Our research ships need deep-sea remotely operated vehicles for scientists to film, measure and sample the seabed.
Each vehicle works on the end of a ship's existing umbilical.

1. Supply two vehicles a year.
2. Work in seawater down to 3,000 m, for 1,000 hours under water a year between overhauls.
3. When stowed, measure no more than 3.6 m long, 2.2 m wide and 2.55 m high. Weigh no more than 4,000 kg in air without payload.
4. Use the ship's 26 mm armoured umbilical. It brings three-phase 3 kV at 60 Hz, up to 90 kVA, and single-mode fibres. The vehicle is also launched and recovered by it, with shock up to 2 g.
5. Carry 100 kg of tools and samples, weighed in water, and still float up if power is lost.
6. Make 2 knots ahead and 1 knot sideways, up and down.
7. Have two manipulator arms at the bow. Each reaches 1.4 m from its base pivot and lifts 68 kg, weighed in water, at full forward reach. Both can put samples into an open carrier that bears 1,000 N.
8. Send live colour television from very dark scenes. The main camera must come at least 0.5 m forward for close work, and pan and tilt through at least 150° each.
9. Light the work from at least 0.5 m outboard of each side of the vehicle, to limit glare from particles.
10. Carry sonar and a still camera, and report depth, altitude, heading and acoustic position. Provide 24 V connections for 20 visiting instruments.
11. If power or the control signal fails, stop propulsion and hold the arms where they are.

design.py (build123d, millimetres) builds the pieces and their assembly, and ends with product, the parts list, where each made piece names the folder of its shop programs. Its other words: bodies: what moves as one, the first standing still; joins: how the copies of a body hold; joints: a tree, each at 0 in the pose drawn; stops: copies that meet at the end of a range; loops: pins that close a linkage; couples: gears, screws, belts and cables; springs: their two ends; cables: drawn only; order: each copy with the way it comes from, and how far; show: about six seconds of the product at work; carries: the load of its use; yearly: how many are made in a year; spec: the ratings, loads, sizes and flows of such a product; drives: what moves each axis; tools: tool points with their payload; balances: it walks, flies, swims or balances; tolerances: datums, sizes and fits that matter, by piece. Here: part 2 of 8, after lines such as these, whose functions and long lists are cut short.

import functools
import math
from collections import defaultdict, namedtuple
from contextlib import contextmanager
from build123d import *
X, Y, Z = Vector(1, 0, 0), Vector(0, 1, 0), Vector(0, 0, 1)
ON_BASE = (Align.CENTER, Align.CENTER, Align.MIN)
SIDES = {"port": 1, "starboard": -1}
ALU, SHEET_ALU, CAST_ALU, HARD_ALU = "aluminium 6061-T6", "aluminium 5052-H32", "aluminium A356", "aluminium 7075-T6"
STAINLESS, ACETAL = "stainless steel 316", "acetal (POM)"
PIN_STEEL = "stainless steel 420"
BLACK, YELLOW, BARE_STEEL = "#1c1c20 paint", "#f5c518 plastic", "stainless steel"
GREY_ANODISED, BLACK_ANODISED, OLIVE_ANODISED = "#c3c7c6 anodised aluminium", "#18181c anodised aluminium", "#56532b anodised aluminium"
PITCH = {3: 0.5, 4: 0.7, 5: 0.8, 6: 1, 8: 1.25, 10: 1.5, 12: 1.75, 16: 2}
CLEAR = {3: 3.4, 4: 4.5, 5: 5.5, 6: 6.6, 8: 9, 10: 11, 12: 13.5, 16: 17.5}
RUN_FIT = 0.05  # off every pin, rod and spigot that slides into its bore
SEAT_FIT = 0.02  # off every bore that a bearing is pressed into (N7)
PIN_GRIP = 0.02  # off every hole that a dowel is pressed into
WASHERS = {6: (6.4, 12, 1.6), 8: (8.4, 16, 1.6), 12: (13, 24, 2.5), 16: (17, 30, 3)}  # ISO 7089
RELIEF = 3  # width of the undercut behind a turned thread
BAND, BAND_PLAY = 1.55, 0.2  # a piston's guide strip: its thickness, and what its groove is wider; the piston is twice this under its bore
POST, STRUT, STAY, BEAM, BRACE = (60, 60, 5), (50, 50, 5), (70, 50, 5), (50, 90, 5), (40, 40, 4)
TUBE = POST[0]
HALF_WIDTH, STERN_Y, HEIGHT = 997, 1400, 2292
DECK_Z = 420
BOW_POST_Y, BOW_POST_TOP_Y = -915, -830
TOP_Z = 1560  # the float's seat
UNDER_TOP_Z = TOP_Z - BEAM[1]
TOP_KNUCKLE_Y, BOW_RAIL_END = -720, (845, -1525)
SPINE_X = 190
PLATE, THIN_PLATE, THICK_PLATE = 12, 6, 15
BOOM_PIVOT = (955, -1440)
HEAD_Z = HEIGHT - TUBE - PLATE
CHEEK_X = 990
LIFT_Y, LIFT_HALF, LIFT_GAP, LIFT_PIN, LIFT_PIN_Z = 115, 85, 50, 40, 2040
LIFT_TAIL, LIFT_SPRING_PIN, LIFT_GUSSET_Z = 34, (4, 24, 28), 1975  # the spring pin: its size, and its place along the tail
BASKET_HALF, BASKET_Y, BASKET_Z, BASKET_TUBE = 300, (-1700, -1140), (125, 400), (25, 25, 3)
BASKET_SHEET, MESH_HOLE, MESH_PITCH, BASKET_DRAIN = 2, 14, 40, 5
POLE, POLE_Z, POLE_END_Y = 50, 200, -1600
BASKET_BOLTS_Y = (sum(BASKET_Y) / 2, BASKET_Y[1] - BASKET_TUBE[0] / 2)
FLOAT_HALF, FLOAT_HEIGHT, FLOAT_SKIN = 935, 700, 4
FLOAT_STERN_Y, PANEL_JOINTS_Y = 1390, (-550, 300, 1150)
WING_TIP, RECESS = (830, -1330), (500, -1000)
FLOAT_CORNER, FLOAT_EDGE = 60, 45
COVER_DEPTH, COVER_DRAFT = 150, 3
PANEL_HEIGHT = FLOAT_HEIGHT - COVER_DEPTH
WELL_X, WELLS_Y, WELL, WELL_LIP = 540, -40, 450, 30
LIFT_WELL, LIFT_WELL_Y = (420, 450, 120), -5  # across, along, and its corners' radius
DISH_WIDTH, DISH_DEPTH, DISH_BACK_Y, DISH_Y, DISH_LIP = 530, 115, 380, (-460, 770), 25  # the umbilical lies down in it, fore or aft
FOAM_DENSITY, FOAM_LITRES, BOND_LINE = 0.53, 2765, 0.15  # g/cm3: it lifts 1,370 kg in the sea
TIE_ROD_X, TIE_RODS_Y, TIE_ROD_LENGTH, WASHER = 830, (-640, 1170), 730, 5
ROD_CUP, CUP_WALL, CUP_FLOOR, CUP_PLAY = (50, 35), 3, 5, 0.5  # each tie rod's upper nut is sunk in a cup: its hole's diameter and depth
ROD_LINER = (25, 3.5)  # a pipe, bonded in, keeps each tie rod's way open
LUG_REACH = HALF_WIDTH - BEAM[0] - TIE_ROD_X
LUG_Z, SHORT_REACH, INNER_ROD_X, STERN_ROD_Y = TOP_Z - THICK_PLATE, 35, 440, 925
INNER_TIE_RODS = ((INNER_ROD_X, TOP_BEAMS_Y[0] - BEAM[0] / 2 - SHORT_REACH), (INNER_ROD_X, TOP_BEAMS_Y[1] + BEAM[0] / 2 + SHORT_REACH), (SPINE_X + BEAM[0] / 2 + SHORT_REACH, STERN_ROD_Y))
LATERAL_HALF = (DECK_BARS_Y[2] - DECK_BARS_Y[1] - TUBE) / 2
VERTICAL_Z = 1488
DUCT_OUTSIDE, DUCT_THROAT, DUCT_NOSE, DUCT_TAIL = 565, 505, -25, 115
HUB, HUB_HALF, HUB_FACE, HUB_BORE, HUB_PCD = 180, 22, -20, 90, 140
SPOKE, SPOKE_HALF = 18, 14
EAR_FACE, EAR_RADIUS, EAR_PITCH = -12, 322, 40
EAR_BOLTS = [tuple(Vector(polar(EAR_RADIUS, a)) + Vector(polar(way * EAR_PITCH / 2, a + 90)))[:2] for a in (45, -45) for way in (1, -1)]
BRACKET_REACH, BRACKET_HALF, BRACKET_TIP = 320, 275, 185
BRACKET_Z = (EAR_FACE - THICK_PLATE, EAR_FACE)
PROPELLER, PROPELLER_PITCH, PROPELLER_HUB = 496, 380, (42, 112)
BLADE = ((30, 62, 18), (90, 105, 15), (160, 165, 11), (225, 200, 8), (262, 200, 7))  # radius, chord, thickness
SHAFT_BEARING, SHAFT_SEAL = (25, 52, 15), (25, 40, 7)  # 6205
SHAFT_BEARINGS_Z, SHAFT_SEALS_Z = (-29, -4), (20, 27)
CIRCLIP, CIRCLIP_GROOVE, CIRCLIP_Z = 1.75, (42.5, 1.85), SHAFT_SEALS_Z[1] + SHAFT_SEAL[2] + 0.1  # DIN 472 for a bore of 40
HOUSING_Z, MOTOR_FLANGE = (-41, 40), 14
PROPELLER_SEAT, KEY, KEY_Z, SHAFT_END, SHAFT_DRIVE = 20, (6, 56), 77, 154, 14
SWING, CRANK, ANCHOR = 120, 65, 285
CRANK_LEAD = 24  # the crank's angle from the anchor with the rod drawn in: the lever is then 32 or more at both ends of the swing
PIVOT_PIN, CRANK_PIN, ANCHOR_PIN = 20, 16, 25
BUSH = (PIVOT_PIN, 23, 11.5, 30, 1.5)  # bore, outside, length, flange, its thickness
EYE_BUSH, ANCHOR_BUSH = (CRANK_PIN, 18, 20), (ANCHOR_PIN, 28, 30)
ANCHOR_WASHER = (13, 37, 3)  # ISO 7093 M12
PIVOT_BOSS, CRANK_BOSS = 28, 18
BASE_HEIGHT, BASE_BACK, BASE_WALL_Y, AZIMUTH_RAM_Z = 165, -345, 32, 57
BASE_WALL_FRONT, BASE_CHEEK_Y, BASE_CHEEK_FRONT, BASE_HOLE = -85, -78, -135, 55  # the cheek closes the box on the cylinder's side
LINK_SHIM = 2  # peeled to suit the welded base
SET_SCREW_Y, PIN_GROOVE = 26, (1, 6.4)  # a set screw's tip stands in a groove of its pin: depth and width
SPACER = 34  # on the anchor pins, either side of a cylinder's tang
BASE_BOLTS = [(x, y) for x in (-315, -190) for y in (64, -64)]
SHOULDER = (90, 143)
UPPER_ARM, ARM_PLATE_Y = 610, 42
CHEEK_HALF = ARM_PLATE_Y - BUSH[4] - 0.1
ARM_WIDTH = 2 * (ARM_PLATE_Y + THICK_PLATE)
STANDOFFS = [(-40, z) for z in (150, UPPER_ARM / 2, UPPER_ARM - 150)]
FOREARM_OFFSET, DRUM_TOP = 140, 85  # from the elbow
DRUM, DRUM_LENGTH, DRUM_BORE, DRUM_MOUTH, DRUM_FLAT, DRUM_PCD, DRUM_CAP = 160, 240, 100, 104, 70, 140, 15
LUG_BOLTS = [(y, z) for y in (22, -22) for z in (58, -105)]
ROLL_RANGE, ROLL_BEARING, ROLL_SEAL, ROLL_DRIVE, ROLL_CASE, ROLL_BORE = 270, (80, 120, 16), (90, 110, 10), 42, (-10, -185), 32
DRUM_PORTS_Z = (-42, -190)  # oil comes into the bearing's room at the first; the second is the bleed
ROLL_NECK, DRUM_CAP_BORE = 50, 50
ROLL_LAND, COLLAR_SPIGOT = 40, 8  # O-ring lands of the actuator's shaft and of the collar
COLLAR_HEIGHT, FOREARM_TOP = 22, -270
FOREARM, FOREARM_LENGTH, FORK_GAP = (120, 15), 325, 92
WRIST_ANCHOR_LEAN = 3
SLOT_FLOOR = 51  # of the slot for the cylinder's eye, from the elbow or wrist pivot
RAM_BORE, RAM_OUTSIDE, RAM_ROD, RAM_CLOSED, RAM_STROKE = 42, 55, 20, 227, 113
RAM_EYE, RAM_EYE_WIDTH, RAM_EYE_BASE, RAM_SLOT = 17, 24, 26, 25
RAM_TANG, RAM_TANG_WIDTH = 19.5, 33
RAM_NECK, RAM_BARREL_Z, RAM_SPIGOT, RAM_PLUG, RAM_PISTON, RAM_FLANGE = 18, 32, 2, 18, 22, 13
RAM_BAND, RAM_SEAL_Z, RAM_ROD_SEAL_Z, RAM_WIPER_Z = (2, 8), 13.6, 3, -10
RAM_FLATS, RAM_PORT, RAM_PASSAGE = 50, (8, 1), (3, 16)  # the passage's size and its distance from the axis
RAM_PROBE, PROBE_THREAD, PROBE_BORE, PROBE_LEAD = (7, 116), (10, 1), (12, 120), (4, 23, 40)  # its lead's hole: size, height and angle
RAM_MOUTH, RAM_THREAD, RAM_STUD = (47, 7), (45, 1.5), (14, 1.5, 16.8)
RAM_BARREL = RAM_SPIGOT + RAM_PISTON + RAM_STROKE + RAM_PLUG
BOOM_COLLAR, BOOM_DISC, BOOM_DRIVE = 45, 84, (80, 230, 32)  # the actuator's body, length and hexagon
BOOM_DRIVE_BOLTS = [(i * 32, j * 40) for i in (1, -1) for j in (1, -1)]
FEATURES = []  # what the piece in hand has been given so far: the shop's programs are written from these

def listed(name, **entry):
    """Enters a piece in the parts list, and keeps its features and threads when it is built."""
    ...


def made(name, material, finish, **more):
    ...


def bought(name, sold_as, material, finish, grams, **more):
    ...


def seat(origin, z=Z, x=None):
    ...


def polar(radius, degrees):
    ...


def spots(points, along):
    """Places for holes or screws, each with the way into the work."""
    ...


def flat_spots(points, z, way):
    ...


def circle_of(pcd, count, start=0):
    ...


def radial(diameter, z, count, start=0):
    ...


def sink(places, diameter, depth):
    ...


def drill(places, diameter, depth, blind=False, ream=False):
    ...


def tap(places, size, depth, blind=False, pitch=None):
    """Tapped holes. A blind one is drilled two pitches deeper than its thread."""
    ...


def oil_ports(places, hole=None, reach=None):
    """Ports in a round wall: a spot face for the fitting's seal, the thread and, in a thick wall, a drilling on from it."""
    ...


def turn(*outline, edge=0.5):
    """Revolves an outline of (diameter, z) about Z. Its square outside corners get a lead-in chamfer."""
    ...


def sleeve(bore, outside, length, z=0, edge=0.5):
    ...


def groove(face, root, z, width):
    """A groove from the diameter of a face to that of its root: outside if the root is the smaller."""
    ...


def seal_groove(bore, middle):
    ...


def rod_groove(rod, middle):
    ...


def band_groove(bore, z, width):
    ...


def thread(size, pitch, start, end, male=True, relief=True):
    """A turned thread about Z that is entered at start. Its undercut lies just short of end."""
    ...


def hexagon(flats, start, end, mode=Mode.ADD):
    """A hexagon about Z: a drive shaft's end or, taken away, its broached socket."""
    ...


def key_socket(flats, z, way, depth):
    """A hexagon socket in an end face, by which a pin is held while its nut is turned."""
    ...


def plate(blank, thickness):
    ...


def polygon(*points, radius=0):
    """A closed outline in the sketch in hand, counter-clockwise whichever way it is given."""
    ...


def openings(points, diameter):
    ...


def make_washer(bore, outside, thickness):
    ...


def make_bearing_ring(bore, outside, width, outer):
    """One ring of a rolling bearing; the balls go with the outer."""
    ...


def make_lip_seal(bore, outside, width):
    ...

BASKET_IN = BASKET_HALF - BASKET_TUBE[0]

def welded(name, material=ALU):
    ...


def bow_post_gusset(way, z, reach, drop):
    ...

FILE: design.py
@welded("Fore head gusset")
def make_fore_head_gusset():
    return bow_post_gusset(-1, UNDER_TOP_Z, 120, -220)


@welded("Aft head gusset")
def make_aft_head_gusset():
    return bow_post_gusset(1, UNDER_TOP_Z, 200, -220)


@welded("Foot gusset")
def make_foot_gusset():
    return bow_post_gusset(1, DECK_Z, 120, 130)


@welded("Skid gusset")
def make_skid_gusset():
    with BuildPart() as web:
        with BuildSketch() as blank:
            polygon((0, 0), (112, 0), (112, 20), (15, 235), (0, 235))
            openings([(30, 40), (76, 36), (30, 100)], 30)
        plate(blank, PLATE)
    return web.part


@welded("Head plate")
def make_head_plate():
    with BuildPart() as head:
        with BuildSketch() as blank:
            polygon((CHEEK_X, -1090), (CHEEK_X, -1490), (740, -1490), (740, -1325), (880, -1325), (915, -1090), radius=8)
        plate(blank, PLATE)
        drill(flat_spots([BOOM_PIVOT], PLATE, -1), BUSH[1], PLATE, ream=True)
    return head.part


@welded("Guard cheek")
def make_guard_cheek():
    with BuildPart() as cheek:
        with BuildSketch() as blank:
            polygon((-1490, HEAD_Z - 10), (-1490, HEIGHT), (-1370, HEIGHT), (-1080, HEAD_Z + 20), (-1040, 2120), (-1300, 2120), (-1390, HEAD_Z - 10), radius=10)
        plate(blank, THIN_PLATE)
    return cheek.part


@welded("Pivot plate")
def make_pivot_plate():
    x, y = BOOM_PIVOT
    with BuildPart() as pivot:
        with BuildSketch() as blank:
            polygon((x - 125, y - 70), (HALF_WIDTH, y - 70), (HALF_WIDTH, y + 60), (x - 100, y + 60), radius=12)
            openings([BOOM_PIVOT], BOOM_COLLAR + 4)
        plate(blank, PLATE)
        tap(flat_spots([(x + u, y + v) for u, v in BOOM_DRIVE_BOLTS], PLATE, -1), 8, PLATE)
    return pivot.part


@welded("Lift plate")
def make_lift_plate():
    top = LIFT_PIN_Z - UNDER_TOP_Z
    with BuildPart() as lift:
        with BuildSketch() as blank:
            with BuildLine():
                Polyline((-65, top), (-LIFT_HALF, 150), (-LIFT_HALF, 0), (LIFT_HALF, 0), (LIFT_HALF, 150), (65, top))
                ThreePointArc((65, top), (0, top + 62), (-65, top))
            make_face()
            openings([(0, top)], LIFT_PIN + 0.6)
        plate(blank, THICK_PLATE)
    return lift.part


@welded("Lift gusset")
def make_lift_gusset():
    """Stays a lift plate against the spine when the umbilical leads to one side."""
    near, far = LIFT_GAP / 2 + THICK_PLATE, SPINE_X - BEAM[0] / 2
    with BuildPart() as web:
        with BuildSketch() as blank:
            polygon((near, UNDER_TOP_Z), (far, UNDER_TOP_Z), (far, TOP_Z), (near + THICK_PLATE, LIFT_GUSSET_Z), (near, LIFT_GUSSET_Z))
        plate(blank, THICK_PLATE)
    return web.part


LIFT_GRIP = LIFT_GAP + 2 * THICK_PLATE


@made("Lift pin", STAINLESS, BARE_STEEL)
def make_lift_pin():
    end, (size, _, station) = LIFT_GRIP + LIFT_TAIL, LIFT_SPRING_PIN
    with BuildPart() as pin:
        turn((0, -8), (50, -8), (50, 0), (LIFT_PIN, 0), (LIFT_PIN, LIFT_GRIP), (16, LIFT_GRIP), (16, end), (0, end), edge=1)
        thread(16, 2, end, LIFT_GRIP)
        key_socket(14, -8, 1, 12)
        drill(radial(16, LIFT_GRIP + station, 1), size, 16)
    return pin.part


@bought("Spring pin", "slotted spring pin {} x {}, stainless, ISO 8752".format(*LIFT_SPRING_PIN), STAINLESS, BARE_STEEL, 1.5)
def make_spring_pin():
    size, length, _ = LIFT_SPRING_PIN
    with BuildPart() as pin:
        sleeve(size - 1.6, size, length, -length / 2, edge=0.2)
        Box(size, 0.5, length, align=(Align.MIN, Align.CENTER, Align.CENTER), mode=Mode.SUBTRACT)
    return pin.part


@made("Broad washer", STAINLESS, BARE_STEEL)
def make_broad_washer():
    with BuildPart() as washer:
        with BuildSketch() as blank:
            Circle(45)
            openings([(0, 0)], CLEAR[16])
        plate(blank, WASHER)
    return washer.part


@bought("Umbilical socket", "umbilical termination socket for 26 mm armoured cable, 3 kV cores and fibres, 150 kN", STAINLESS, BARE_STEEL, 14000)
def make_umbilical_socket():
    with BuildPart() as socket:
        turn((0, 85), (130, 85), (130, 120), (70, 220), (44, 220), (44, 245), (0, 245), edge=2)
        with BuildSketch(Plane.YZ):
            with Locations((0, 25)):
                SlotCenterToCenter(50, 100, rotation=90)
            openings([(0, 0)], LIFT_PIN + 0.4)
        extrude(amount=LIFT_GAP / 2 - 0.25, both=True)
    return socket.part


@welded("Basket pole")
def make_basket_pole():
    length = BOW_POST_Y - TUBE / 2 - POLE_END_Y
    with BuildPart() as pole:
        Cylinder(POLE / 2, length, align=ON_BASE)
        FEATURES.append(dict(kind="sawn", section={"type": "round", "d": POLE}, length=length, mitres=(0, 0)))
        drill(spots([(POLE / 2, 0, y - POLE_END_Y) for y in BASKET_BOLTS_Y], -X), CLEAR[8], POLE)
    return pole.part


def mesh_panel(length, width):
    with BuildPart() as panel:
        with BuildSketch() as blank:
            Rectangle(length, width)
            with GridLocations(MESH_PITCH, MESH_PITCH, int(length / MESH_PITCH) - 1, int(width / MESH_PITCH) - 1):
                Circle(MESH_HOLE / 2, mode=Mode.SUBTRACT)
        plate(blank, BASKET_SHEET)
    return panel.part


BASKET_INSIDE = BASKET_Y[1] - BASKET_Y[0] - 2 * BASKET_TUBE[0]
BASKET_WALL = BASKET_Z[1] - BASKET_Z[0] - BASKET_TUBE[0]


@welded("Basket side", SHEET_ALU)
def make_basket_side():
    with BuildPart() as side:
        with BuildSketch() as blank:
            Rectangle(BASKET_INSIDE - 2 * BASKET_SHEET, BASKET_WALL)
            with Locations((0, 20)):
                with GridLocations(MESH_PITCH, MESH_PITCH, 12, 4):
                    Circle(MESH_HOLE / 2, mode=Mode.SUBTRACT)
            openings([(0, POLE_Z - sum(BASKET_Z) / 2)], 24)  # room for the bolt's head
        plate(blank, BASKET_SHEET)
    return side.part


@welded("Basket end", SHEET_ALU)
def make_basket_end():
    return mesh_panel(2 * BASKET_IN - 40, BASKET_WALL)


@welded("Basket floor", SHEET_ALU)
def make_basket_floor():
    return mesh_panel(2 * BASKET_IN + 20, BASKET_INSIDE + 20)


# ---------------------------------------------------------------- float

FLOAT_CORNERS = [(FLOAT_HALF, FLOAT_STERN_Y), (FLOAT_HALF, TOP_KNUCKLE_Y), WING_TIP, RECESS]
TIE_RODS = [(side * x, y) for x, y in (*((TIE_ROD_X, y) for y in TIE_RODS_Y), *INNER_TIE_RODS) for side in SIDES.values()]
POCKET_Z = FLOAT_HEIGHT - ROD_CUP[1]
COVER_SLOPE = math.tan(math.radians(COVER_DRAFT))


def float_plan(inset):
    with BuildSketch() as plan:
        polygon(*FLOAT_CORNERS, *[(-x, y) for x, y in FLOAT_CORNERS[::-1]])
        if inset:
            offset(amount=-inset, kind=Kind.INTERSECTION)
        fillet(plan.vertices().filter_by(lambda v: abs(v.X) > RECESS[0] + 50), FLOAT_CORNER - inset)
        fillet(plan.vertices().filter_by(lambda v: abs(v.X) < RECESS[0] + 50), FLOAT_CORNER + inset)
    return plan.sketch


def lift_well_plan(grown):
    with BuildSketch() as plan:
        with Locations((0, LIFT_WELL_Y)):
            RectangleRounded(LIFT_WELL[0] + 2 * grown, LIFT_WELL[1] + 2 * grown, LIFT_WELL[2] + grown)
    return plan.sketch


def dish(inset):
    """A round-bottomed hollow about a fore-and-aft axis above the float: a ball's quarter in front, and a long run-out behind."""
    radius, run_out = ((reach ** 2 + DISH_DEPTH ** 2) / (2 * DISH_DEPTH) for reach in (DISH_WIDTH / 2, DISH_Y[1] - DISH_BACK_Y))
    front, floor = DISH_Y[0] + DISH_WIDTH / 2, FLOAT_HEIGHT - DISH_DEPTH
    with BuildPart() as hollow:
        with BuildSketch(Plane.YZ) as half:
            with BuildLine():
                bow = CenterArc((front, floor + radius), radius + inset, 210, 60)
                stern = CenterArc((DISH_BACK_Y, floor + run_out), run_out + inset, 270, 40)
                Line(bow @ 1, stern @ 0)
                Polyline(stern @ 1, ((stern @ 1).X, floor + radius), ((bow @ 0).X, floor + radius), bow @ 0)
            make_face()
        revolve(half.sketch.faces(), axis=Axis((0, 0, floor + radius), Y))
    return hollow.part.rotate(Axis((0, 0, floor + radius), Y), 180)  # its seam goes to the top


def sink_round(half_section, x, y):
    """Takes a round hollow out of the piece in hand."""
    revolve(Plane.XZ.shift_origin((x, 0, 0)).offset(-y) * half_section.sketch.face(), axis=Axis((x, y, 0), Z), mode=Mode.SUBTRACT)


@functools.cache
def float_top(inset, below=0):
    """All that lies under the cover's outside, less an even inset, down to this far below its rim."""
    low, top, lean = PANEL_HEIGHT - below, FLOAT_HEIGHT - inset, below * COVER_SLOPE
    with BuildSketch() as well:
        foot = WELL / 2 + inset - lean
        mouth = foot + (top - low) * COVER_SLOPE
        polygon((0, low), (foot, low), (mouth, top), (mouth + WELL_LIP, top), (mouth + WELL_LIP, top + 5), (0, top + 5))
        fillet(well.vertices().sort_by_distance((mouth, top))[0], WELL_LIP - inset)
    plan, shaft, bowl = float_plan(inset - lean), lift_well_plan(inset - lean), dish(inset)
    with BuildPart() as block:
        extrude(Plane.XY.offset(low) * plan, amount=top - low, dir=Z, taper=COVER_DRAFT)
        fillet(block.edges().group_by(Axis.Z)[-1], FLOAT_EDGE - inset)
        add(bowl, mode=Mode.SUBTRACT)
        fillet(block.faces().filter_by(Plane.XY).sort_by(Axis.Z)[-1].inner_wires()[0].edges(), DISH_LIP - inset)
        extrude(Plane.XY.offset(low) * shaft, amount=top - low, dir=Z, taper=-COVER_DRAFT, mode=Mode.SUBTRACT)
        walls = block.faces().filter_by(lambda f: abs(f.normal_at().Z) < 0.1 and abs(f.center().X) < DISH_WIDTH / 2 and abs(f.center().Y - LIFT_WELL_Y) < LIFT_WELL[1])
        fillet(walls.edges().filter_by(lambda e: e.bounding_box().min.Z > low + 1), WELL_LIP - inset)
        for side in SIDES.values():
            sink_round(well, side * WELL_X, WELLS_Y)
    return block.part


@made("Float cover", "ASA", YELLOW)
def make_float_cover():
    outside, room = float_top(0), float_top(FLOAT_SKIN, 10)
    with BuildPart() as cover:
        add(outside)
        add(room, mode=Mode.SUBTRACT)
        drill(flat_spots(TIE_RODS, FLOAT_HEIGHT, -1), ROD_CUP[0], FLOAT_SKIN)
    return cover.part


def float_panel(*corners):
    """A strip of the skin through these corners of its outside, which run clockwise; it is bent hot at each."""
    with BuildPart() as panel:
        with BuildSketch():
            with BuildLine():
                if corners[2:]:
                    FilletPolyline(*corners, radius=FLOAT_CORNER)
                else:
                    Line(*corners)
                offset(amount=FLOAT_SKIN, side=Side.RIGHT)
            make_face()
        extrude(amount=PANEL_HEIGHT, dir=Z)
        FEATURES.append(dict(kind="wrapped", corners=corners, radius=FLOAT_CORNER, height=PANEL_HEIGHT, thickness=FLOAT_SKIN))
    return panel.part


@made("Bow panel", "ASA", YELLOW)
def make_bow_panel():
    return float_panel((FLOAT_HALF, PANEL_JOINTS_Y[0]), *FLOAT_CORNERS[1:], (0, RECESS[1]))


@made("Side panel", "ASA", YELLOW)
def make_side_panel():
    return float_panel((FLOAT_HALF, PANEL_JOINTS_Y[1]), (FLOAT_HALF, PANEL_JOINTS_Y[0]))


@made("Stern panel", "ASA", YELLOW)
def make_stern_panel():
    return float_panel((-FLOAT_HALF, PANEL_JOINTS_Y[2]), (-FLOAT_HALF, FLOAT_STERN_Y), FLOAT_CORNERS[0], (FLOAT_HALF, PANEL_JOINTS_Y[2]))


@made("Well liner", "ASA", YELLOW)
def make_well_liner():
    with BuildPart() as liner:
        sleeve(WELL, WELL + 2 * FLOAT_SKIN, PANEL_HEIGHT, edge=0)
        FEATURES.append(dict(kind="wrapped", radius=WELL / 2 + FLOAT_SKIN, height=PANEL_HEIGHT, thickness=FLOAT_SKIN))
    return liner.part


@made("Lift well liner", "ASA", YELLOW)
def make_lift_well_liner():
    outside, inside = lift_well_plan(FLOAT_SKIN), lift_well_plan(0)
    x, y = LIFT_WELL[0] / 2 + FLOAT_SKIN, LIFT_WELL[1] / 2 + FLOAT_SKIN
    with BuildPart() as liner:
        with BuildSketch():
            add(outside)
            add(inside, mode=Mode.SUBTRACT)
        extrude(amount=PANEL_HEIGHT)
        way_round = around((0, LIFT_WELL_Y), [(0, y), (x, y), (x, -y), (-x, -y), (-x, y), (0, y)])
        FEATURES.append(dict(kind="wrapped", corners=way_round, radius=LIFT_WELL[2] + FLOAT_SKIN, height=PANEL_HEIGHT, thickness=FLOAT_SKIN))
    return liner.part


@bought("Float core", f"syntactic foam for 3000 m, {1000 * FOAM_DENSITY:.0f} kg/m3: stock blocks 600 x 300 x 150 with their bonding paste, {FOAM_LITRES} litres", "syntactic resin", "#e9c23a paint", round(FOAM_LITRES * FOAM_DENSITY * 1000))
def make_float_core():
    """The blocks are sawn to fit, bonded course by course into the upturned skin and grouted; they are drawn as one"""
    inset = FLOAT_SKIN + BOND_LINE
    top, plan, shaft = float_top(inset), float_plan(inset), lift_well_plan(inset)
    with BuildPart() as core:
        with BuildSketch():
            add(plan)
            add(shaft, mode=Mode.SUBTRACT)
            openings([(side * WELL_X, WELLS_Y) for side in SIDES.values()], WELL + 2 * inset)
        extrude(amount=PANEL_HEIGHT, dir=Z)
        add(top)
        sink(flat_spots(TIE_RODS, 0, 1), ROD_LINER[0] + 2 * BOND_LINE, POCKET_Z)
        sink(flat_spots(TIE_RODS, POCKET_Z, 1), *ROD_CUP)
    return core.part


@made("Rod liner", "PVC", "grey plastic")
def make_rod_liner():
    (outside, wall), length = ROD_LINER, POCKET_Z
    with BuildPart() as liner:
        sleeve(outside - 2 * wall, outside, length, edge=0)
        FEATURES.append(dict(kind="sawn", section={"type": "tube", "d": outside, "wall": wall}, length=length, mitres=(0, 0)))
    return liner.part


@made("Rod cup", STAINLESS, BARE_STEEL)
def make_rod_cup():
    """Its floor spreads the tie rod's pull on the foam."""
    outside, height = ROD_CUP[0] - CUP_PLAY, ROD_CUP[1]
    inside = outside - 2 * CUP_WALL
    with BuildPart() as cup:
        turn((CLEAR[16], 0), (outside, 0), (outside, height), (inside, height), (inside, CUP_FLOOR), (CLEAR[16], CUP_FLOOR))
    return cup.part


def tie_rod_lug(reach, half_root):
    with BuildPart() as lug:
        with BuildSketch() as blank:
            with BuildLine():
                Polyline((0, 35), (reach, half_root), (reach, -half_root), (0, -35))
                ThreePointArc((0, -35), (-30, 0), (0, 35))
            make_face()
            openings([(0, 0)], CLEAR[16])
        plate(blank, THICK_PLATE)
    return lug.part


@welded("Float lug")
def make_float_lug():
    return tie_rod_lug(LUG_REACH, 70)


@welded("Beam lug")
def make_beam_lug():
    return tie_rod_lug(SHORT_REACH, 45)


@listed("Tie rod", bought=f"ROD M16x{TIE_ROD_LENGTH}", material=STAINLESS, finish=BARE_STEEL)
def make_tie_rod():
    with BuildPart() as rod:
        turn((0, -TIE_ROD_LENGTH), (16, -TIE_ROD_LENGTH), (16, 0), (0, 0))
    return rod.part


# ---------------------------------------------------------------- thrusters

def duct_casting():
    r, throat = DUCT_OUTSIDE / 2, DUCT_THROAT / 2
    with BuildPart() as duct:
        with BuildSketch(Plane.XZ):
            with BuildLine():
                Spline((r, 0), (r - 2.5, -16), (r - 8.5, DUCT_NOSE), tangents=((-0.03, -1), (-1, -0.6)))
                Line((r - 8.5, DUCT_NOSE), (throat + 12.5, DUCT_NOSE))
                Spline((throat + 12.5, DUCT_NOSE), (throat + 3.5, -15), (throat, 0), tangents=((-1, 0.6), (-0.03, 1)))
                Polyline((throat, 0), (throat + 3, DUCT_TAIL), (throat + 12.5, DUCT_TAIL), (r, 0))
            make_face()
            polygon((0, -HUB_HALF), (HUB / 2 - 2, -HUB_HALF), (HUB / 2, 0), (HUB / 2 - 2, HUB_HALF), (0, HUB_HALF))
        revolve(axis=Axis.Z)
        with BuildSketch() as webs:
            with PolarLocations((HUB / 2 + throat) / 2, 4, 45):
                Rectangle(throat - HUB / 2 + 24, SPOKE)
            with PolarLocations(EAR_RADIUS - 17, 2, -45, 180):
                RectangleRounded(80, EAR_PITCH + 40, 12)
        extrude(webs.sketch, amount=SPOKE_HALF, taper=3)
        extrude(webs.sketch, amount=-SPOKE_HALF, taper=3)
    return duct.part


def ear_seats():
    with BuildSketch() as seats:
        with PolarLocations(EAR_RADIUS + 5, 2, -45, 180):
            RectangleRounded(76, EAR_PITCH + 70, 9)
    return seats.sketch


@made("Thruster duct", CAST_ALU, BLACK)
def make_thruster_duct():
    casting = duct_casting()
    with BuildPart() as duct:
        add(casting)
        sink(flat_spots([(0, 0)], HUB_FACE, -1), HUB + 10, HUB_HALF + HUB_FACE)
        extrude(Plane.XY.offset(EAR_FACE) * ear_seats(), amount=-5, mode=Mode.SUBTRACT)
        Hole(HUB_BORE / 2)
        tap(flat_spots(circle_of(HUB_PCD, 4), HUB_FACE, 1), 10, HUB_HALF - HUB_FACE)
        tap(flat_spots(EAR_BOLTS, EAR_FACE, 1), 12, SPOKE_HALF - EAR_FACE)
    return duct.part


def propeller_casting(stock=0):
    """stock: left on the hub's two faces."""
    low, high = PROPELLER_HUB
    sections = []
    for radius, chord, thickness in BLADE:
        angle = math.degrees(math.atan(min(PROPELLER_PITCH / (2 * math.pi * radius), 1.2)))
        with BuildSketch(Plane((radius, 0, (low + high) / 2), x_dir=(0, *polar(1, angle)), z_dir=X)) as section:
            SlotOverall(chord, thickness)
        sections.append(section.sketch.face())
    with BuildPart() as blade:
        loft(sections)
        Cylinder(PROPELLER / 2, 2 * high, align=ON_BASE, mode=Mode.INTERSECT)
    with BuildPart() as propeller:
        with Locations((0, 0, low - stock)):
            Cylinder(42, high - low + 2 * stock, align=ON_BASE)
        with PolarLocations(0, 3, 180):
            add(blade.part)
        Hole(PROPELLER_SEAT / 2 - 3)
    return propeller.part


@made("Propeller", CAST_ALU, BLACK)
def make_propeller():
    low, high = PROPELLER_HUB
    casting, reach = propeller_casting(), PROPELLER_SEAT / 2 + 2.8
    with BuildPart() as propeller:
        add(casting)
        drill(flat_spots([(0, 0)], high, -1), PROPELLER_SEAT, high - low, ream=True)
        with Locations((reach / 2, 0, low)):
            Box(reach, KEY[0], high - low, align=ON_BASE, mode=Mode.SUBTRACT)
        FEATURES.append(dict(kind="broached", section={"type": "keyway", "w": KEY[0], "to": reach}, start=low, end=high))
    return propeller.part


@made("Bearing housing", ALU, BLACK_ANODISED)
def make_bearing_housing():
    (back, nose), shoulder = HOUSING_Z, SHAFT_BEARINGS_Z[1] + SHAFT_BEARING[2]
    with BuildPart() as housing:
        turn((SHAFT_BEARING[1] - SEAT_FIT, back), (HUB - 10, back), (HUB - 10, HUB_FACE), (HUB_BORE - RUN_FIT, HUB_FACE), (HUB_BORE - RUN_FIT, HUB_HALF), (80, nose),
             (SHAFT_SEAL[1], nose), (SHAFT_SEAL[1], SHAFT_SEALS_Z[0]), (32, SHAFT_SEALS_Z[0]), (32, shoulder + 4), (45, shoulder + 4), (45, shoulder), (SHAFT_BEARING[1] - SEAT_FIT, shoulder), edge=0.8)
        groove(SHAFT_SEAL[1], CIRCLIP_GROOVE[0], CIRCLIP_Z, CIRCLIP_GROOVE[1])
        drill(flat_spots(circle_of(HUB_PCD, 4), back, 1), CLEAR[10], HUB_FACE - back)
    return housing.part


@made("Propeller shaft", STAINLESS, BARE_STEEL)
def make_propeller_shaft():
    (first, second), (seat_d, _, width), (low, high) = SHAFT_BEARINGS_Z, SHAFT_BEARING, PROPELLER_HUB
    hub_d = PROPELLER_SEAT - 0.03
    with BuildPart() as shaft:
        turn((0, first), (seat_d, first), (seat_d, first + width), (31, first + width), (31, second), (seat_d, second), (seat_d, low), (hub_d, low), (hub_d, high - 1), (16, high - 1), (16, SHAFT_END), (0, SHAFT_END))
        thread(16, 2, SHAFT_END, high - 1)
        drill(flat_spots([(0, 0)], first, 1), SHAFT_DRIVE, 26, blind=True)
        hexagon(SHAFT_DRIVE, first, first + 20, Mode.SUBTRACT)
        with BuildSketch(Plane.YZ.offset(PROPELLER_SEAT / 2 - 3.5)):
            with Locations((0, KEY_Z)):
                SlotOverall(KEY[1], KEY[0], rotation=90)
        extrude(amount=5, mode=Mode.SUBTRACT)
    return shaft.part


@made("Propeller cap", ALU, BLACK_ANODISED)
def make_propeller_cap():
    with BuildPart() as cap:
        turn((36, 0), (84, 0), (84, 8), (36, 56), (0, 56), (0, 25), (36, 25))
        tap(flat_spots([(0, 0)], 25, 1), 16, 20, blind=True)
    return cap.part


def thruster_plate(half):
    with BuildPart() as bracket:
        with BuildSketch() as blank:
            polygon((BRACKET_REACH, -half), (BRACKET_REACH, half), (BRACKET_TIP, half), (165, 235), (165, -235), (BRACKET_TIP, -half))
            Circle(DUCT_OUTSIDE / 2 + 9, mode=Mode.SUBTRACT)
            openings(EAR_BOLTS, CLEAR[12])
        plate(blank, THICK_PLATE)
    return bracket.part


@welded("Thruster bracket")
def make_thruster_bracket():
    return thruster_plate(BRACKET_HALF)


@welded("Lateral bracket")
def make_lateral_bracket():
    """Welded along both ends to the lift posts"""
    return thruster_plate(LATERAL_HALF)


@welded("Bracket gusset")
def make_bracket_gusset():
    """Across a bracket's end: it takes the thrust's moment to the top and bottom walls of the beam."""
    low, high = VERTICAL_Z - TOP_Z + 2, VERTICAL_Z - UNDER_TOP_Z - 2
    with BuildPart() as web:
        with BuildSketch() as blank:
            polygon((BRACKET_TIP, BRACKET_Z[0] - 3), (BRACKET_REACH, low), (BRACKET_REACH, high), (BRACKET_TIP, BRACKET_Z[1] + 3))
        plate(blank, PLATE)
    return web.part

@welded("Bracket saddle")
def make_bracket_saddle():
    """A gusset whose two horns go up the sides of the thruster beam."""
    middle, top = sum(BRACKET_Z) / 2, BRACKET_REACH + BEAM[1] - 10
    half = [(BRACKET_TIP, THICK_PLATE / 2 + 3), (BRACKET_REACH, BEAM[0]), (top, BEAM[0] / 2 + 10), (top, BEAM[0] / 2), (BRACKET_REACH, BEAM[0] / 2)]
    with BuildPart() as web:
        with BuildSketch() as blank:
            polygon(*[(x, middle + z) for x, z in half], *[(x, middle - z) for x, z in half[::-1]])
        plate(blank, PLATE)
    return web.part


MOTOR_PORTS = radial(150, HOUSING_Z[0] - 162, 4, 45)[::3]
MOTOR_DRAIN, = radial(120, HOUSING_Z[0] - 162, 1)
THRUSTER_MOTOR = "axial piston hydraulic motor 40 cm3, 210 bar, 120 N m, in-line, with case drain port"


@bought("Thruster motor case", THRUSTER_MOTOR, "cast iron", BLACK, 11500)
def make_thruster_motor_case():
    """Its case is open to the bearing housing; the drain line keeps both at the reservoir's pressure, 0.5 bar above the sea."""
    face, spigot = HOUSING_Z[0], SHAFT_BEARING[1] - SEAT_FIT - RUN_FIT
    with BuildPart() as case:
        turn((0, face - 200), (90, face - 200), (116, face - 185), (116, face - 140), (106, face - 135), (106, face - MOTOR_FLANGE), (HUB - 10, face - MOTOR_FLANGE), (HUB - 10, face),
             (spigot, face), (spigot, SHAFT_BEARINGS_Z[0]), (45, SHAFT_BEARINGS_Z[0]), (45, face + 9), (20.1, face + 9), (20.1, face - 30), (0, face - 30), edge=1)
        seal_groove(SHAFT_BEARING[1], face + 5)
        drill(flat_spots(circle_of(HUB_PCD, 4), face, -1), CLEAR[10], MOTOR_FLANGE)
        with Locations(*[seat(at, -along) for at, along in MOTOR_PORTS]):
            Cylinder(13, 30, align=(Align.CENTER, Align.CENTER, Align.MAX))
        with Locations(seat(MOTOR_DRAIN[0], -MOTOR_DRAIN[1])):
            Cylinder(10, 15, align=(Align.CENTER, Align.CENTER, Align.MAX))
    return case.part


@bought("Thruster motor shaft", THRUSTER_MOTOR, "alloy steel", BARE_STEEL, 120)
def make_thruster_motor_shaft():
    with BuildPart() as shaft:
        turn((0, HOUSING_Z[0] - 30), (20, HOUSING_Z[0] - 30), (20, HOUSING_Z[0] + 11), (0, HOUSING_Z[0] + 11))
        hexagon(SHAFT_DRIVE - RUN_FIT, HOUSING_Z[0] + 11, SHAFT_BEARINGS_Z[0] + 18)
    return shaft.part


@bought("Propeller key", f"parallel key {KEY[0]} x {KEY[0]} x {KEY[1]}, ISO 773", STAINLESS, BARE_STEEL, 15)
def make_propeller_key():
    with BuildPart() as key:
        with BuildSketch():
            SlotOverall(KEY[1], KEY[0])
        extrude(amount=KEY[0])
    return key.part


@listed("Shaft bearing inner ring", bought="BEARING 6205")
def make_shaft_bearing_inner_ring():
    return make_bearing_ring(*SHAFT_BEARING, outer=False)


@listed("Shaft bearing outer ring", bought="BEARING 6205")
def make_shaft_bearing_outer_ring():
    return make_bearing_ring(*SHAFT_BEARING, outer=True)


@bought("Shaft seal", "rotary pressure shaft seal 25 x 40 x 7, 10 bar, nbr, stainless spring", "rubber", "black rubber", 9)
def make_shaft_seal():
    return make_lip_seal(*SHAFT_SEAL)


@bought("Seal circlip", "bore circlip DIN 472 40 x 1.75, groove 42.5 x 1.85, stainless", "stainless spring steel 301", BARE_STEEL, 5, flexible=True)
def make_seal_circlip():
    r, wide, lug, gap = CIRCLIP_GROOVE[0] / 2, 3.9, 5.8, 7
    with BuildPart() as ring:
        with BuildSketch() as blank:
            Circle(r)
            with Locations((0, -0.2 * wide)):
                Circle(r - 0.8 * wide, mode=Mode.SUBTRACT)
            with Locations((0, -r)):
                Rectangle(gap + 10, 2 * lug)
            Circle(r, mode=Mode.INTERSECT)
            Rectangle(gap, 2 * r, align=(Align.CENTER, Align.MAX), mode=Mode.SUBTRACT)
            openings([(way * 6, 4.2 - r) for way in (1, -1)], 2.5)
        extrude(amount=CIRCLIP)
    return ring.part


# ---------------------------------------------------------------- arm cylinder

CAP_PORT_Z, GLAND_PORT_Z, RAM_FLOOR = (RAM_NECK + RAM_BARREL_Z) / 2, -RAM_FLANGE / 2, RAM_BARREL_Z + RAM_SPIGOT
PROBE_OUTLET, = radial(RAM_OUTSIDE, PROBE_LEAD[1], 1, PROBE_LEAD[2])


def ram_port(z, face, flats):
    """An oil port on a flat, and its passage to the face that looks at the piston."""
    with PolarLocations(RAM_FLATS / 2, flats):
        Box(5, RAM_OUTSIDE, 4 * RAM_FLOOR, align=(Align.MIN, Align.CENTER, Align.CENTER), mode=Mode.SUBTRACT)
    tap(spots([(RAM_FLATS / 2, 0, z)], -X), RAM_PORT[0], 8.5, blind=True, pitch=RAM_PORT[1])
    drill(flat_spots([(RAM_PASSAGE[1], 0)], face, -1), RAM_PASSAGE[0], face - z + 1, blind=True)


@made("Cylinder cap", STAINLESS, BARE_STEEL)
def make_cylinder_cap():
    """Welded on with the gland screwed home, so that both ports face the same way."""
    spigot = RAM_BORE - RUN_FIT
    with BuildPart() as cap:
        turn((0, -RAM_TANG - 0.5), (RAM_OUTSIDE, -RAM_TANG - 0.5), (RAM_OUTSIDE, RAM_BARREL_Z), (spigot, RAM_BARREL_Z), (spigot, RAM_FLOOR), (0, RAM_FLOOR), edge=0.3)
        with BuildSketch(Plane.XZ):
            with Locations((0, RAM_NECK)):
                Rectangle(RAM_OUTSIDE + 2, RAM_NECK + RAM_TANG + 1, align=(Align.CENTER, Align.MAX))
        extrude(amount=RAM_OUTSIDE, both=True, mode=Mode.SUBTRACT)
        with BuildSketch(Plane.XZ):
            with BuildLine():
                Polyline((RAM_TANG, 0), (RAM_TANG, RAM_NECK), (-RAM_TANG, RAM_NECK), (-RAM_TANG, 0))
                ThreePointArc((-RAM_TANG, 0), (0, -RAM_TANG), (RAM_TANG, 0))
            make_face()
        extrude(amount=RAM_TANG_WIDTH / 2, both=True)
        ram_port(CAP_PORT_Z, RAM_FLOOR, 1)
        tap(flat_spots([(0, 0)], RAM_FLOOR, -1), PROBE_THREAD[0], 10, blind=True, pitch=PROBE_THREAD[1])
        drill([PROBE_OUTLET], PROBE_LEAD[0], RAM_OUTSIDE / 2 - 3)
        sink(spots([(0, RAM_TANG_WIDTH / 2, 0)], -Y), ANCHOR_BUSH[1], RAM_TANG_WIDTH)
    return cap.part


RAM_BORE_END = RAM_BARREL - RAM_PLUG - RELIEF - 2.5


@made("Cylinder barrel", STAINLESS, BARE_STEEL)
def make_cylinder_barrel():
    """The piston's seal passes inside the thread's crests, and enters the bore by a cone of 20 degrees."""
    (mouth, depth), core, top = RAM_MOUTH, RAM_THREAD[0], RAM_BARREL
    step_z = top - RAM_PLUG - RELIEF
    with BuildPart() as barrel:
        turn((RAM_BORE, 0), (RAM_OUTSIDE, 0), (RAM_OUTSIDE, top), (mouth + 1.2, top), (mouth, top - 1.6), (mouth, top - depth), (core, top - depth), (core, step_z), (RAM_BORE + 1.8, step_z), (RAM_BORE, RAM_BORE_END), edge=0.4)
        thread(*RAM_THREAD, top - depth, step_z, male=False)
    return barrel.part


@made("Cylinder gland", "phosphor bronze", "bronze")
def make_cylinder_gland():
    """A spanner of 50 takes its two flats."""
    land, (size, pitch), depth = RAM_MOUTH[0] - RUN_FIT, RAM_THREAD, RAM_MOUTH[1]
    with BuildPart() as gland:
        turn((RAM_ROD, -RAM_FLANGE), (RAM_OUTSIDE, -RAM_FLANGE), (RAM_OUTSIDE, 0), (land, 0), (land, depth), (size, depth), (size, RAM_PLUG), (RAM_ROD, RAM_PLUG), edge=0.3)
        rod_groove(RAM_ROD, RAM_ROD_SEAL_Z)
        rod_groove(RAM_ROD, RAM_WIPER_Z)
        seal_groove(RAM_MOUTH[0], depth / 2)
        thread(size, pitch, RAM_PLUG, depth)
        ram_port(GLAND_PORT_Z, RAM_PLUG, 2)
    return gland.part


@made("Piston rod", PIN_STEEL, BARE_STEEL)
def make_piston_rod():
    """Bored for the stroke sensor's probe. A key in the bore's mouth holds it while the eye is screwed on."""
    (size, pitch, length), piston = RAM_STUD, RAM_BORE - 2 * BAND_PLAY
    end = RAM_CLOSED - RAM_EYE_BASE - RAM_FLOOR
    with BuildPart() as rod:
        turn((0, 0), (piston, 0), (piston, RAM_PISTON), (RAM_ROD - RUN_FIT, RAM_PISTON), (RAM_ROD - RUN_FIT, end), (size, end), (size, end + length), (0, end + length))
        band_groove(RAM_BORE, *RAM_BAND)
        seal_groove(RAM_BORE, RAM_SEAL_Z)
        thread(size, pitch, end + length, end)
        drill(flat_spots([(0, 0)], 0, 1), *PROBE_BORE, blind=True)
        hexagon(PROBE_BORE[0], 0, 10, Mode.SUBTRACT)
    return rod.part


@bought("Stroke sensor", "in-cylinder inductive position sensor, 115 mm stroke, M10 x 1 with seal, 350 bar, 24 V, moulded subsea lead", STAINLESS, BARE_STEEL, 45)
def make_stroke_sensor():
    (probe, length), (size, pitch) = RAM_PROBE, PROBE_THREAD
    with BuildPart() as sensor:
        turn((0, -8), (size, -8), (size, 0), (11.5, 0), (11.5, 1.5), (probe, 1.5), (probe, length), (0, length), edge=0.3)
        hexagon(9.5, 1.5, 6)
        thread(size, pitch, -8, 0, relief=False)
    return sensor.part


SPACER_LENGTHS = {"Anchor spacer": ARM_PLATE_Y - RAM_TANG_WIDTH / 2 - 0.2, "Azimuth spacer": BASE_HEIGHT - THICK_PLATE - AZIMUTH_RAM_Z - RAM_TANG_WIDTH / 2 - 0.5, "Wrist spacer": 15}


def tang_spacer(length):
    with BuildPart() as spacer:
        sleeve(ANCHOR_PIN + 0.2, SPACER, length)
    return spacer.part


@made("Anchor spacer", ACETAL, "black plastic")
def make_anchor_spacer():
    return tang_spacer(SPACER_LENGTHS["Anchor spacer"])


@made("Azimuth spacer", ACETAL, "black plastic")
def make_azimuth_spacer():
    return tang_spacer(SPACER_LENGTHS["Azimuth spacer"])


@made("Wrist spacer", ACETAL, "black plastic")
def make_wrist_spacer():
    return tang_spacer(SPACER_LENGTHS["Wrist spacer"])


@made("Rod eye", ALU, GREY_ANODISED)
def make_rod_eye():
    with BuildPart() as eye:
        with BuildSketch(Plane.XZ):
            Circle(RAM_EYE)
            Rectangle(2 * RAM_EYE, RAM_EYE_BASE, align=(Align.CENTER, Align.MAX))
        extrude(amount=RAM_EYE_WIDTH / 2, both=True)
        tap(flat_spots([(0, 0)], -RAM_EYE_BASE, 1), RAM_STUD[0], RAM_EYE_BASE - 5, pitch=RAM_STUD[1])
        drill(spots([(0, RAM_EYE_WIDTH / 2, 0)], -Y), EYE_BUSH[1], RAM_EYE_WIDTH, ream=True)
    return eye.part


@bought("Eye bush", "PTFE-lined bronze bush {} x {} x {}".format(*EYE_BUSH), "bronze", "bronze", 8)
def make_eye_bush():
    with BuildPart() as bush:
        sleeve(*EYE_BUSH, z=-EYE_BUSH[2] / 2, edge=0.2)
    return bush.part


@bought("Anchor bush", "PTFE-lined bronze bush {} x {} x {}".format(*ANCHOR_BUSH), "bronze", "bronze", 30)
def make_anchor_bush():
    with BuildPart() as bush:
        sleeve(*ANCHOR_BUSH, z=-ANCHOR_BUSH[2] / 2, edge=0.2)
    return bush.part


@bought("Flanged bush", "flanged composite bush {} x {} x {}, flange {}".format(*BUSH), "bronze", "bronze", 12)
def make_flanged_bush():
    bore, outside, length, flange, rim = BUSH
    with BuildPart() as bush:
        turn((bore, rim - length), (outside, rim - length), (outside, 0), (flange, 0), (flange, rim), (bore, rim), edge=0.2)
    return bush.part


# ---------------------------------------------------------------- arm links

def plain_pin(diameter, length, grooved=False):
    depth, width = PIN_GROOVE
    with BuildPart() as pin:
        turn((0, -length / 2), (diameter - RUN_FIT, -length / 2), (diameter - RUN_FIT, length / 2), (0, length / 2), edge=1)
        if grooved:
            groove(diameter, diameter - 2 * depth, SET_SCREW_Y - width / 2, width)
    return pin.part


@made("Azimuth pin", PIN_STEEL, BARE_STEEL)
def make_azimuth_pin():
    return plain_pin(PIVOT_PIN, BASE_HEIGHT - 2)


@made("Pivot pin", PIN_STEEL, BARE_STEEL)
def make_pivot_pin():
    return plain_pin(PIVOT_PIN, ARM_WIDTH, grooved=True)


@made("Crank pin", PIN_STEEL, BARE_STEEL)
def make_crank_pin():
    return plain_pin(CRANK_PIN, 78, grooved=True)


@made("Anchor pin", PIN_STEEL, BARE_STEEL)
def make_anchor_pin():
    """Its washer seats on the shoulder, so the nut doesn't draw the cheeks together."""
    half, shank = ARM_WIDTH / 2, ANCHOR_PIN - RUN_FIT
    with BuildPart() as pin:
        turn((0, half + 4), (31, half + 4), (31, half), (shank, half), (shank, -half), (12, -half), (12, -half - 20), (0, -half - 20))
        thread(12, PITCH[12], -half - 20, -half)
        key_socket(10, half + 4, -1, 10)
    return pin.part


@bought("Anchor washer", "large washer ISO7093 M12, 37 x 3, A4", STAINLESS, BARE_STEEL, 22)
def make_anchor_washer():
    return make_washer(*ANCHOR_WASHER)


@made("Base anchor pin", PIN_STEEL, BARE_STEEL)
def make_base_anchor_pin():
    return plain_pin(ANCHOR_PIN, BASE_HEIGHT - 2)


BASE_SIDES = BASE_WALL_Y + THICK_PLATE, BASE_CHEEK_Y - THICK_PLATE


def base_plate(*outline):
    with BuildSketch() as blank:
        with BuildLine():
            Polyline((0, 32), *outline, (0, -32))
            ThreePointArc((0, -32), (32, 0), (0, 32))
        make_face()
    return blank


def base_pin_holes():
    drill(flat_spots([(0, 0)], THICK_PLATE, -1), BUSH[1], THICK_PLATE, ream=True)
    drill(flat_spots([(-ANCHOR, 0)], THICK_PLATE, -1), ANCHOR_PIN, THICK_PLATE, ream=True)


@made("Base sole", ALU, GREY_ANODISED)
def make_base_sole():
    blank = base_plate((-150, 78), (BASE_BACK - 15, 78), (BASE_BACK - 15, BASE_SIDES[1]), (BASE_CHEEK_FRONT, BASE_SIDES[1]))
    with BuildPart() as sole:
        plate(blank, THICK_PLATE)
        base_pin_holes()
        drill(flat_spots(BASE_BOLTS, THICK_PLATE, -1), CLEAR[12], THICK_PLATE)
    return sole.part


@made("Base lid", ALU, GREY_ANODISED)
def make_base_lid():
    near, far = BASE_SIDES
    blank = base_plate((-40, 32), (BASE_WALL_FRONT, near), (BASE_BACK, near), (BASE_BACK, far), (BASE_CHEEK_FRONT, far))
    with BuildPart() as lid:
        plate(blank, THICK_PLATE)
        base_pin_holes()
        drill(flat_spots([(x, y) for x, y in BASE_BOLTS if y < 0], THICK_PLATE, -1), WASHERS[12][1] + 1, THICK_PLATE)  # to reach the two bolts inside the box
        tap(spots([(-ANCHOR, near, THICK_PLATE / 2)], -Y), 6, near - ANCHOR_PIN / 2 + 1.5)
    return lid.part


def base_side(front):
    low, high = THICK_PLATE, BASE_HEIGHT - THICK_PLATE
    with BuildPart() as wall:
        with BuildSketch() as blank:
            polygon((front, low), (front, high), (BASE_BACK, high), (BASE_BACK, low))
            openings([((front + BASE_BACK) / 2 + way * 45, BASE_HEIGHT / 2) for way in (1, -1)], BASE_HOLE)
        plate(blank, THICK_PLATE)
    return wall.part


@made("Base wall", ALU, GREY_ANODISED)
def make_base_wall():
    return base_side(BASE_WALL_FRONT)


@made("Base cheek", ALU, GREY_ANODISED)
def make_base_cheek():
    return base_side(BASE_CHEEK_FRONT)


@bought("Link shim", f"laminated peel shim 20.5 x 32 x {LINK_SHIM}, leaves of 0.05, stainless", "stainless steel 304", BARE_STEEL, 7)
def make_link_shim():
    return make_washer(PIVOT_PIN + 0.5, 32, LINK_SHIM)


@made("Base back", ALU, GREY_ANODISED)
def make_base_back():
    with BuildPart() as back:
        with BuildSketch() as blank:
            polygon((BASE_CHEEK_Y, THICK_PLATE), (BASE_WALL_Y, THICK_PLATE), (BASE_WALL_Y, BASE_HEIGHT - THICK_PLATE), (BASE_CHEEK_Y, BASE_HEIGHT - THICK_PLATE))
            openings([(-7, 110)], 30)
        plate(blank, THICK_PLATE)
    return back.part


def crank_point(degrees, pivot=(0, 0)):
    x, z = polar(CRANK, degrees)
    return pivot[0] + x, pivot[1] + z


def round_hull(*discs):
    """The outline of a cord drawn round discs (x, y, radius), given counter-clockwise."""
    runs = []
    for (x0, y0, r0), (x1, y1, r1) in zip(discs, discs[1:] + discs[:1]):
        normal = Vector(polar(1, math.degrees(math.atan2(y1 - y0, x1 - x0) - math.acos((r0 - r1) / math.dist((x0, y0), (x1, y1))))))
        runs.append((Vector(x0, y0) + normal * r0, Vector(x1, y1) + normal * r1))
    with BuildSketch() as outline:
        with BuildLine():
            for (a, b), (c, _) in zip(runs, runs[1:] + runs[:1]):
                Line(a, b)
                if (c - b).length > 1e-6:
                    TangentArc(b, c, tangent=b - a)
        make_face()
    add(outline.sketch)


def pin_hole(place, half, diameter, locked_from=None, reach=None):
    """A reamed hole along y through both cheeks, and the tapped hole of the set screw that holds its pin."""
    drill(spots([(place[0], half, place[1])], -Y), diameter, 2 * half, ream=True)
    if locked_from is not None:
        out = Vector(polar(1, locked_from)).rotate(Axis.X, 90)
        tap([(Vector(place[0], SET_SCREW_Y, place[1]) + out * reach, -out)], 6, reach - diameter / 2 + 1.5)


AZIMUTH_CRANK = crank_point(180 + CRANK_LEAD + SWING / 2)
SHOULDER_CRANK = crank_point(90 - CRANK_LEAD - SWING, SHOULDER)
ELBOW_CRANK = crank_point(CRANK_LEAD - 90)
WRIST_CRANK = crank_point(90 + WRIST_ANCHOR_LEAN - CRANK_LEAD)
WRIST_ANCHOR = polar(ANCHOR, 90 + WRIST_ANCHOR_LEAN)
LINK_Z = (THICK_PLATE + BUSH[4] + 0.1, BASE_HEIGHT - THICK_PLATE - BUSH[4] - LINK_SHIM - 0.1)
AZIMUTH_LUG_TOP = 2 * AZIMUTH_RAM_Z - LINK_Z[0]


@made("Azimuth link", ALU, GREY_ANODISED)
def make_azimuth_link():
    (low, high), (x, y) = LINK_Z, AZIMUTH_CRANK
    with BuildPart() as link:
        with BuildSketch(Plane.XZ):
            polygon((-PIVOT_BOSS, low), (45, low), (SHOULDER_CRANK[0] + 9, SHOULDER_CRANK[1] - 15.5), SHOULDER_CRANK, (SHOULDER[0], high), (-PIVOT_BOSS, high))
            round_hull((*SHOULDER, PIVOT_BOSS), (*SHOULDER_CRANK, CRANK_BOSS))
            fillet([v for v in vertices() if abs(v.Y - high) < 1e-3 and v.X > 0], 11)
        extrude(amount=CHEEK_HALF, both=True)
        with BuildSketch(Plane.XY.offset(low)):
            with Locations(AZIMUTH_CRANK):
                Circle(CRANK_BOSS)
                Rectangle(2 * CRANK_BOSS, CRANK, align=(Align.CENTER, Align.MIN))
        extrude(amount=AZIMUTH_LUG_TOP - low)
        with Locations((20, 0, AZIMUTH_RAM_Z)):
            Box(60, 200, RAM_SLOT, align=(Align.MAX, Align.CENTER, Align.CENTER), mode=Mode.SUBTRACT)
        with Locations((80, 0, 0)):
            Box(80, RAM_SLOT, 200, align=(Align.MIN, Align.CENTER, Align.MIN), mode=Mode.SUBTRACT)
        drill(flat_spots([(0, 0)], high, -1), PIVOT_PIN, high - low, ream=True)
        tap(spots([(0, CHEEK_HALF, high - 25)], -Y), 6, CHEEK_HALF - PIVOT_PIN / 2 + 1.5)
        drill(flat_spots([AZIMUTH_CRANK], AZIMUTH_LUG_TOP, -1), CRANK_PIN, AZIMUTH_LUG_TOP - low, ream=True)
        tap(spots([(x, y - CRANK_BOSS, AZIMUTH_RAM_Z + SET_SCREW_Y)], Y), 6, CRANK_BOSS - CRANK_PIN / 2 + 1.5)
        pin_hole(SHOULDER, CHEEK_HALF, PIVOT_PIN, 90, PIVOT_BOSS)
        pin_hole(SHOULDER_CRANK, CHEEK_HALF, CRANK_PIN, 0, CRANK_BOSS)
    return link.part


@made("Upper arm plate", ALU, GREY_ANODISED)
def make_upper_arm_plate():
    with BuildPart() as side:
        with BuildSketch() as blank:
            round_hull((0, 0, 42), (20, 130, 30), (20, UPPER_ARM - 130, 30), (0, UPPER_ARM, 42), (-28, UPPER_ARM - 130, 30), (-28, 130, 30))
            with Locations(*[(8, z) for first in (75, UPPER_ARM - 235) for z in range(first, first + 161, 40)]):
                SlotOverall(62, 15, rotation=40, mode=Mode.SUBTRACT)
        plate(blank, THICK_PLATE)
        drill(flat_spots([(0, 0), (0, UPPER_ARM)], THICK_PLATE, -1), BUSH[1], THICK_PLATE, ream=True)
        drill(flat_spots([(0, ANCHOR), (0, UPPER_ARM - ANCHOR)], THICK_PLATE, -1), ANCHOR_PIN, THICK_PLATE, ream=True)
        drill(flat_spots(STANDOFFS, THICK_PLATE, -1), CLEAR[8], THICK_PLATE)
    return side.part


@made("Arm standoff", ALU, GREY_ANODISED)
def make_arm_standoff():
    with BuildPart() as standoff:
        turn((0, -ARM_PLATE_Y), (22, -ARM_PLATE_Y), (22, ARM_PLATE_Y), (0, ARM_PLATE_Y))
        tap(flat_spots([(0, 0)], ARM_PLATE_Y, -1) + flat_spots([(0, 0)], -ARM_PLATE_Y, 1), 8, 18, blind=True)
    return standoff.part


LUG_FOOT = FOREARM_OFFSET - DRUM_FLAT


@made("Elbow lug", ALU, GREY_ANODISED)
def make_elbow_lug():
    top = LUG_FOOT - PLATE
    with BuildPart() as lug:
        with BuildSketch(Plane.XZ):
            round_hull((0, 0, PIVOT_BOSS), (*ELBOW_CRANK, CRANK_BOSS), (top, -80, 0), (top, 40, 0))
            polygon((top, -120), (LUG_FOOT, -120), (LUG_FOOT, 73), (top, 73))
            fillet([v for v in vertices() if abs(v.X - top) < 1e-3 and -100 < v.Y < 60], 11)
        extrude(amount=CHEEK_HALF, both=True)
        with Locations((SLOT_FLOOR, 0, 0)):
            Box(100, RAM_SLOT, 300, align=(Align.MAX, Align.CENTER, Align.CENTER), mode=Mode.SUBTRACT)
        drill(spots([(LUG_FOOT, y, z) for y, z in LUG_BOLTS], -X), CLEAR[10], PLATE)
        pin_hole((0, 0), CHEEK_HALF, PIVOT_PIN, 180, PIVOT_BOSS)
        pin_hole(ELBOW_CRANK, CHEEK_HALF, CRANK_PIN, 225, CRANK_BOSS)
    return lug.part


DRUM_SCREWS = circle_of(DRUM_PCD, 6, 30)
ROLL_BEARING_Z = COLLAR_SPIGOT - DRUM_LENGTH
ROLL_BEARING_TOP = ROLL_BEARING_Z + ROLL_BEARING[2]
DRUM_PORTS = [spot for z in DRUM_PORTS_Z for spot in radial(DRUM, z, 1, 90)]
ROLL_CASE_SEAL_Z, ROLL_SHAFT_SEAL_Z = ROLL_CASE[0] - 7, ROLL_CASE[1] - 38


@made("Forearm drum", ALU, "#9c9d98 anodised aluminium")
def make_forearm_drum():
    with BuildPart() as drum:
        turn((DRUM_BORE, ROLL_CASE[0] - 15), (DRUM_MOUTH, ROLL_CASE[0] - 15), (DRUM_MOUTH, 0), (DRUM, 0), (DRUM, -DRUM_LENGTH), (ROLL_BEARING[1] - SEAT_FIT, -DRUM_LENGTH), (ROLL_BEARING[1] - SEAT_FIT, ROLL_BEARING_TOP), (110, ROLL_BEARING_TOP), (110, ROLL_BEARING_TOP + 18), (DRUM_BORE, ROLL_BEARING_TOP + 18), edge=1)
        groove(DRUM, DRUM - 2, -30, 3)
        groove(DRUM, DRUM - 2, -58, 3)
        with Locations((-DRUM_FLAT, 0, 0)):
            Box(20, DRUM, 3 * DRUM_LENGTH, align=(Align.MAX, Align.CENTER, Align.CENTER), mode=Mode.SUBTRACT)
        tap(spots([(-DRUM_FLAT, y, z - DRUM_TOP) for y, z in LUG_BOLTS], X), 10, 16, blind=True)
        tap(flat_spots(DRUM_SCREWS, 0, -1) + flat_spots(DRUM_SCREWS, -DRUM_LENGTH, 1), 6, 15, blind=True)
        oil_ports(DRUM_PORTS, 6, (DRUM - DRUM_BORE) / 2)
    return drum.part


@made("Drum cap", ALU, GREY_ANODISED)
def make_drum_cap():
    spigot = DRUM_MOUTH - RUN_FIT
    with BuildPart() as cap:
        turn((DRUM_CAP_BORE, ROLL_CASE[0]), (spigot, ROLL_CASE[0]), (spigot, 0), (DRUM, 0), (DRUM, DRUM_CAP), (DRUM_CAP_BORE, DRUM_CAP), edge=1)
        drill(flat_spots(DRUM_SCREWS, DRUM_CAP, -1), CLEAR[6], DRUM_CAP)
        drill(flat_spots(circle_of(70, 4), DRUM_CAP, -1), CLEAR[8], DRUM_CAP - ROLL_CASE[0])
    return cap.part


@made("Drum collar", ALU, GREY_ANODISED)
def make_drum_collar():
    top, low, spigot = -DRUM_LENGTH, -DRUM_LENGTH - COLLAR_HEIGHT, ROLL_BEARING[1] - SEAT_FIT - RUN_FIT
    with BuildPart() as collar:
        turn((108, ROLL_BEARING_Z), (spigot, ROLL_BEARING_Z), (spigot, top), (DRUM + 6, top), (DRUM + 6, low), (ROLL_SEAL[1], low), (ROLL_SEAL[1], low + 11), (96, low + 11), (96, top + 4), (108, top + 4), edge=1)
        seal_groove(ROLL_BEARING[1], top + 3.5)
        drill(flat_spots(DRUM_SCREWS, top, -1), CLEAR[6], COLLAR_HEIGHT)
    return collar.part


FOREARM_BORE = FOREARM[0] - 2 * FOREARM[1]
FOREARM_SCREW_DROP, FOREARM_DOWEL = 10, (10, 30)  # four dowels carry the forearm's moment and torque without play; four screws lie between them
FOREARM_SCREWS_Z = FOREARM_LENGTH - FOREARM_SCREW_DROP


@made("Roll spindle", ALU, GREY_ANODISED)
def make_roll_spindle():
    bore, spigot, top = ROLL_BEARING[0], FOREARM_BORE - 0.2, ROLL_CASE[1] - 7
    with BuildPart() as spindle:
        turn((ROLL_LAND, top), (70, top), (70, ROLL_BEARING_TOP + 17), (bore, ROLL_BEARING_TOP + 17), (bore, ROLL_BEARING_Z), (ROLL_SEAL[0], ROLL_BEARING_Z), (ROLL_SEAL[0], FOREARM_TOP + 7), (FOREARM[0], FOREARM_TOP + 7),
             (FOREARM[0], FOREARM_TOP), (spigot, FOREARM_TOP), (spigot, FOREARM_TOP - 20), (50, FOREARM_TOP - 20), (50, top - 37), (ROLL_LAND, top - 37))
        thread(bore, 2, ROLL_BEARING_TOP + 17, ROLL_BEARING_TOP - 2)
        hexagon(ROLL_DRIVE, top - 25, top, Mode.SUBTRACT)
        tap(radial(spigot, FOREARM_TOP - FOREARM_SCREW_DROP, 4), 8, 21)
        drill(radial(spigot, FOREARM_TOP - FOREARM_SCREW_DROP, 4, 45), FOREARM_DOWEL[0] - PIN_GRIP, 21, ream=True)
    return spindle.part


ROLL_ACTUATOR = "helical rotary hydraulic actuator cartridge, 340 N m at 210 bar, 270 degrees, with a bore of 32 and position sensor"
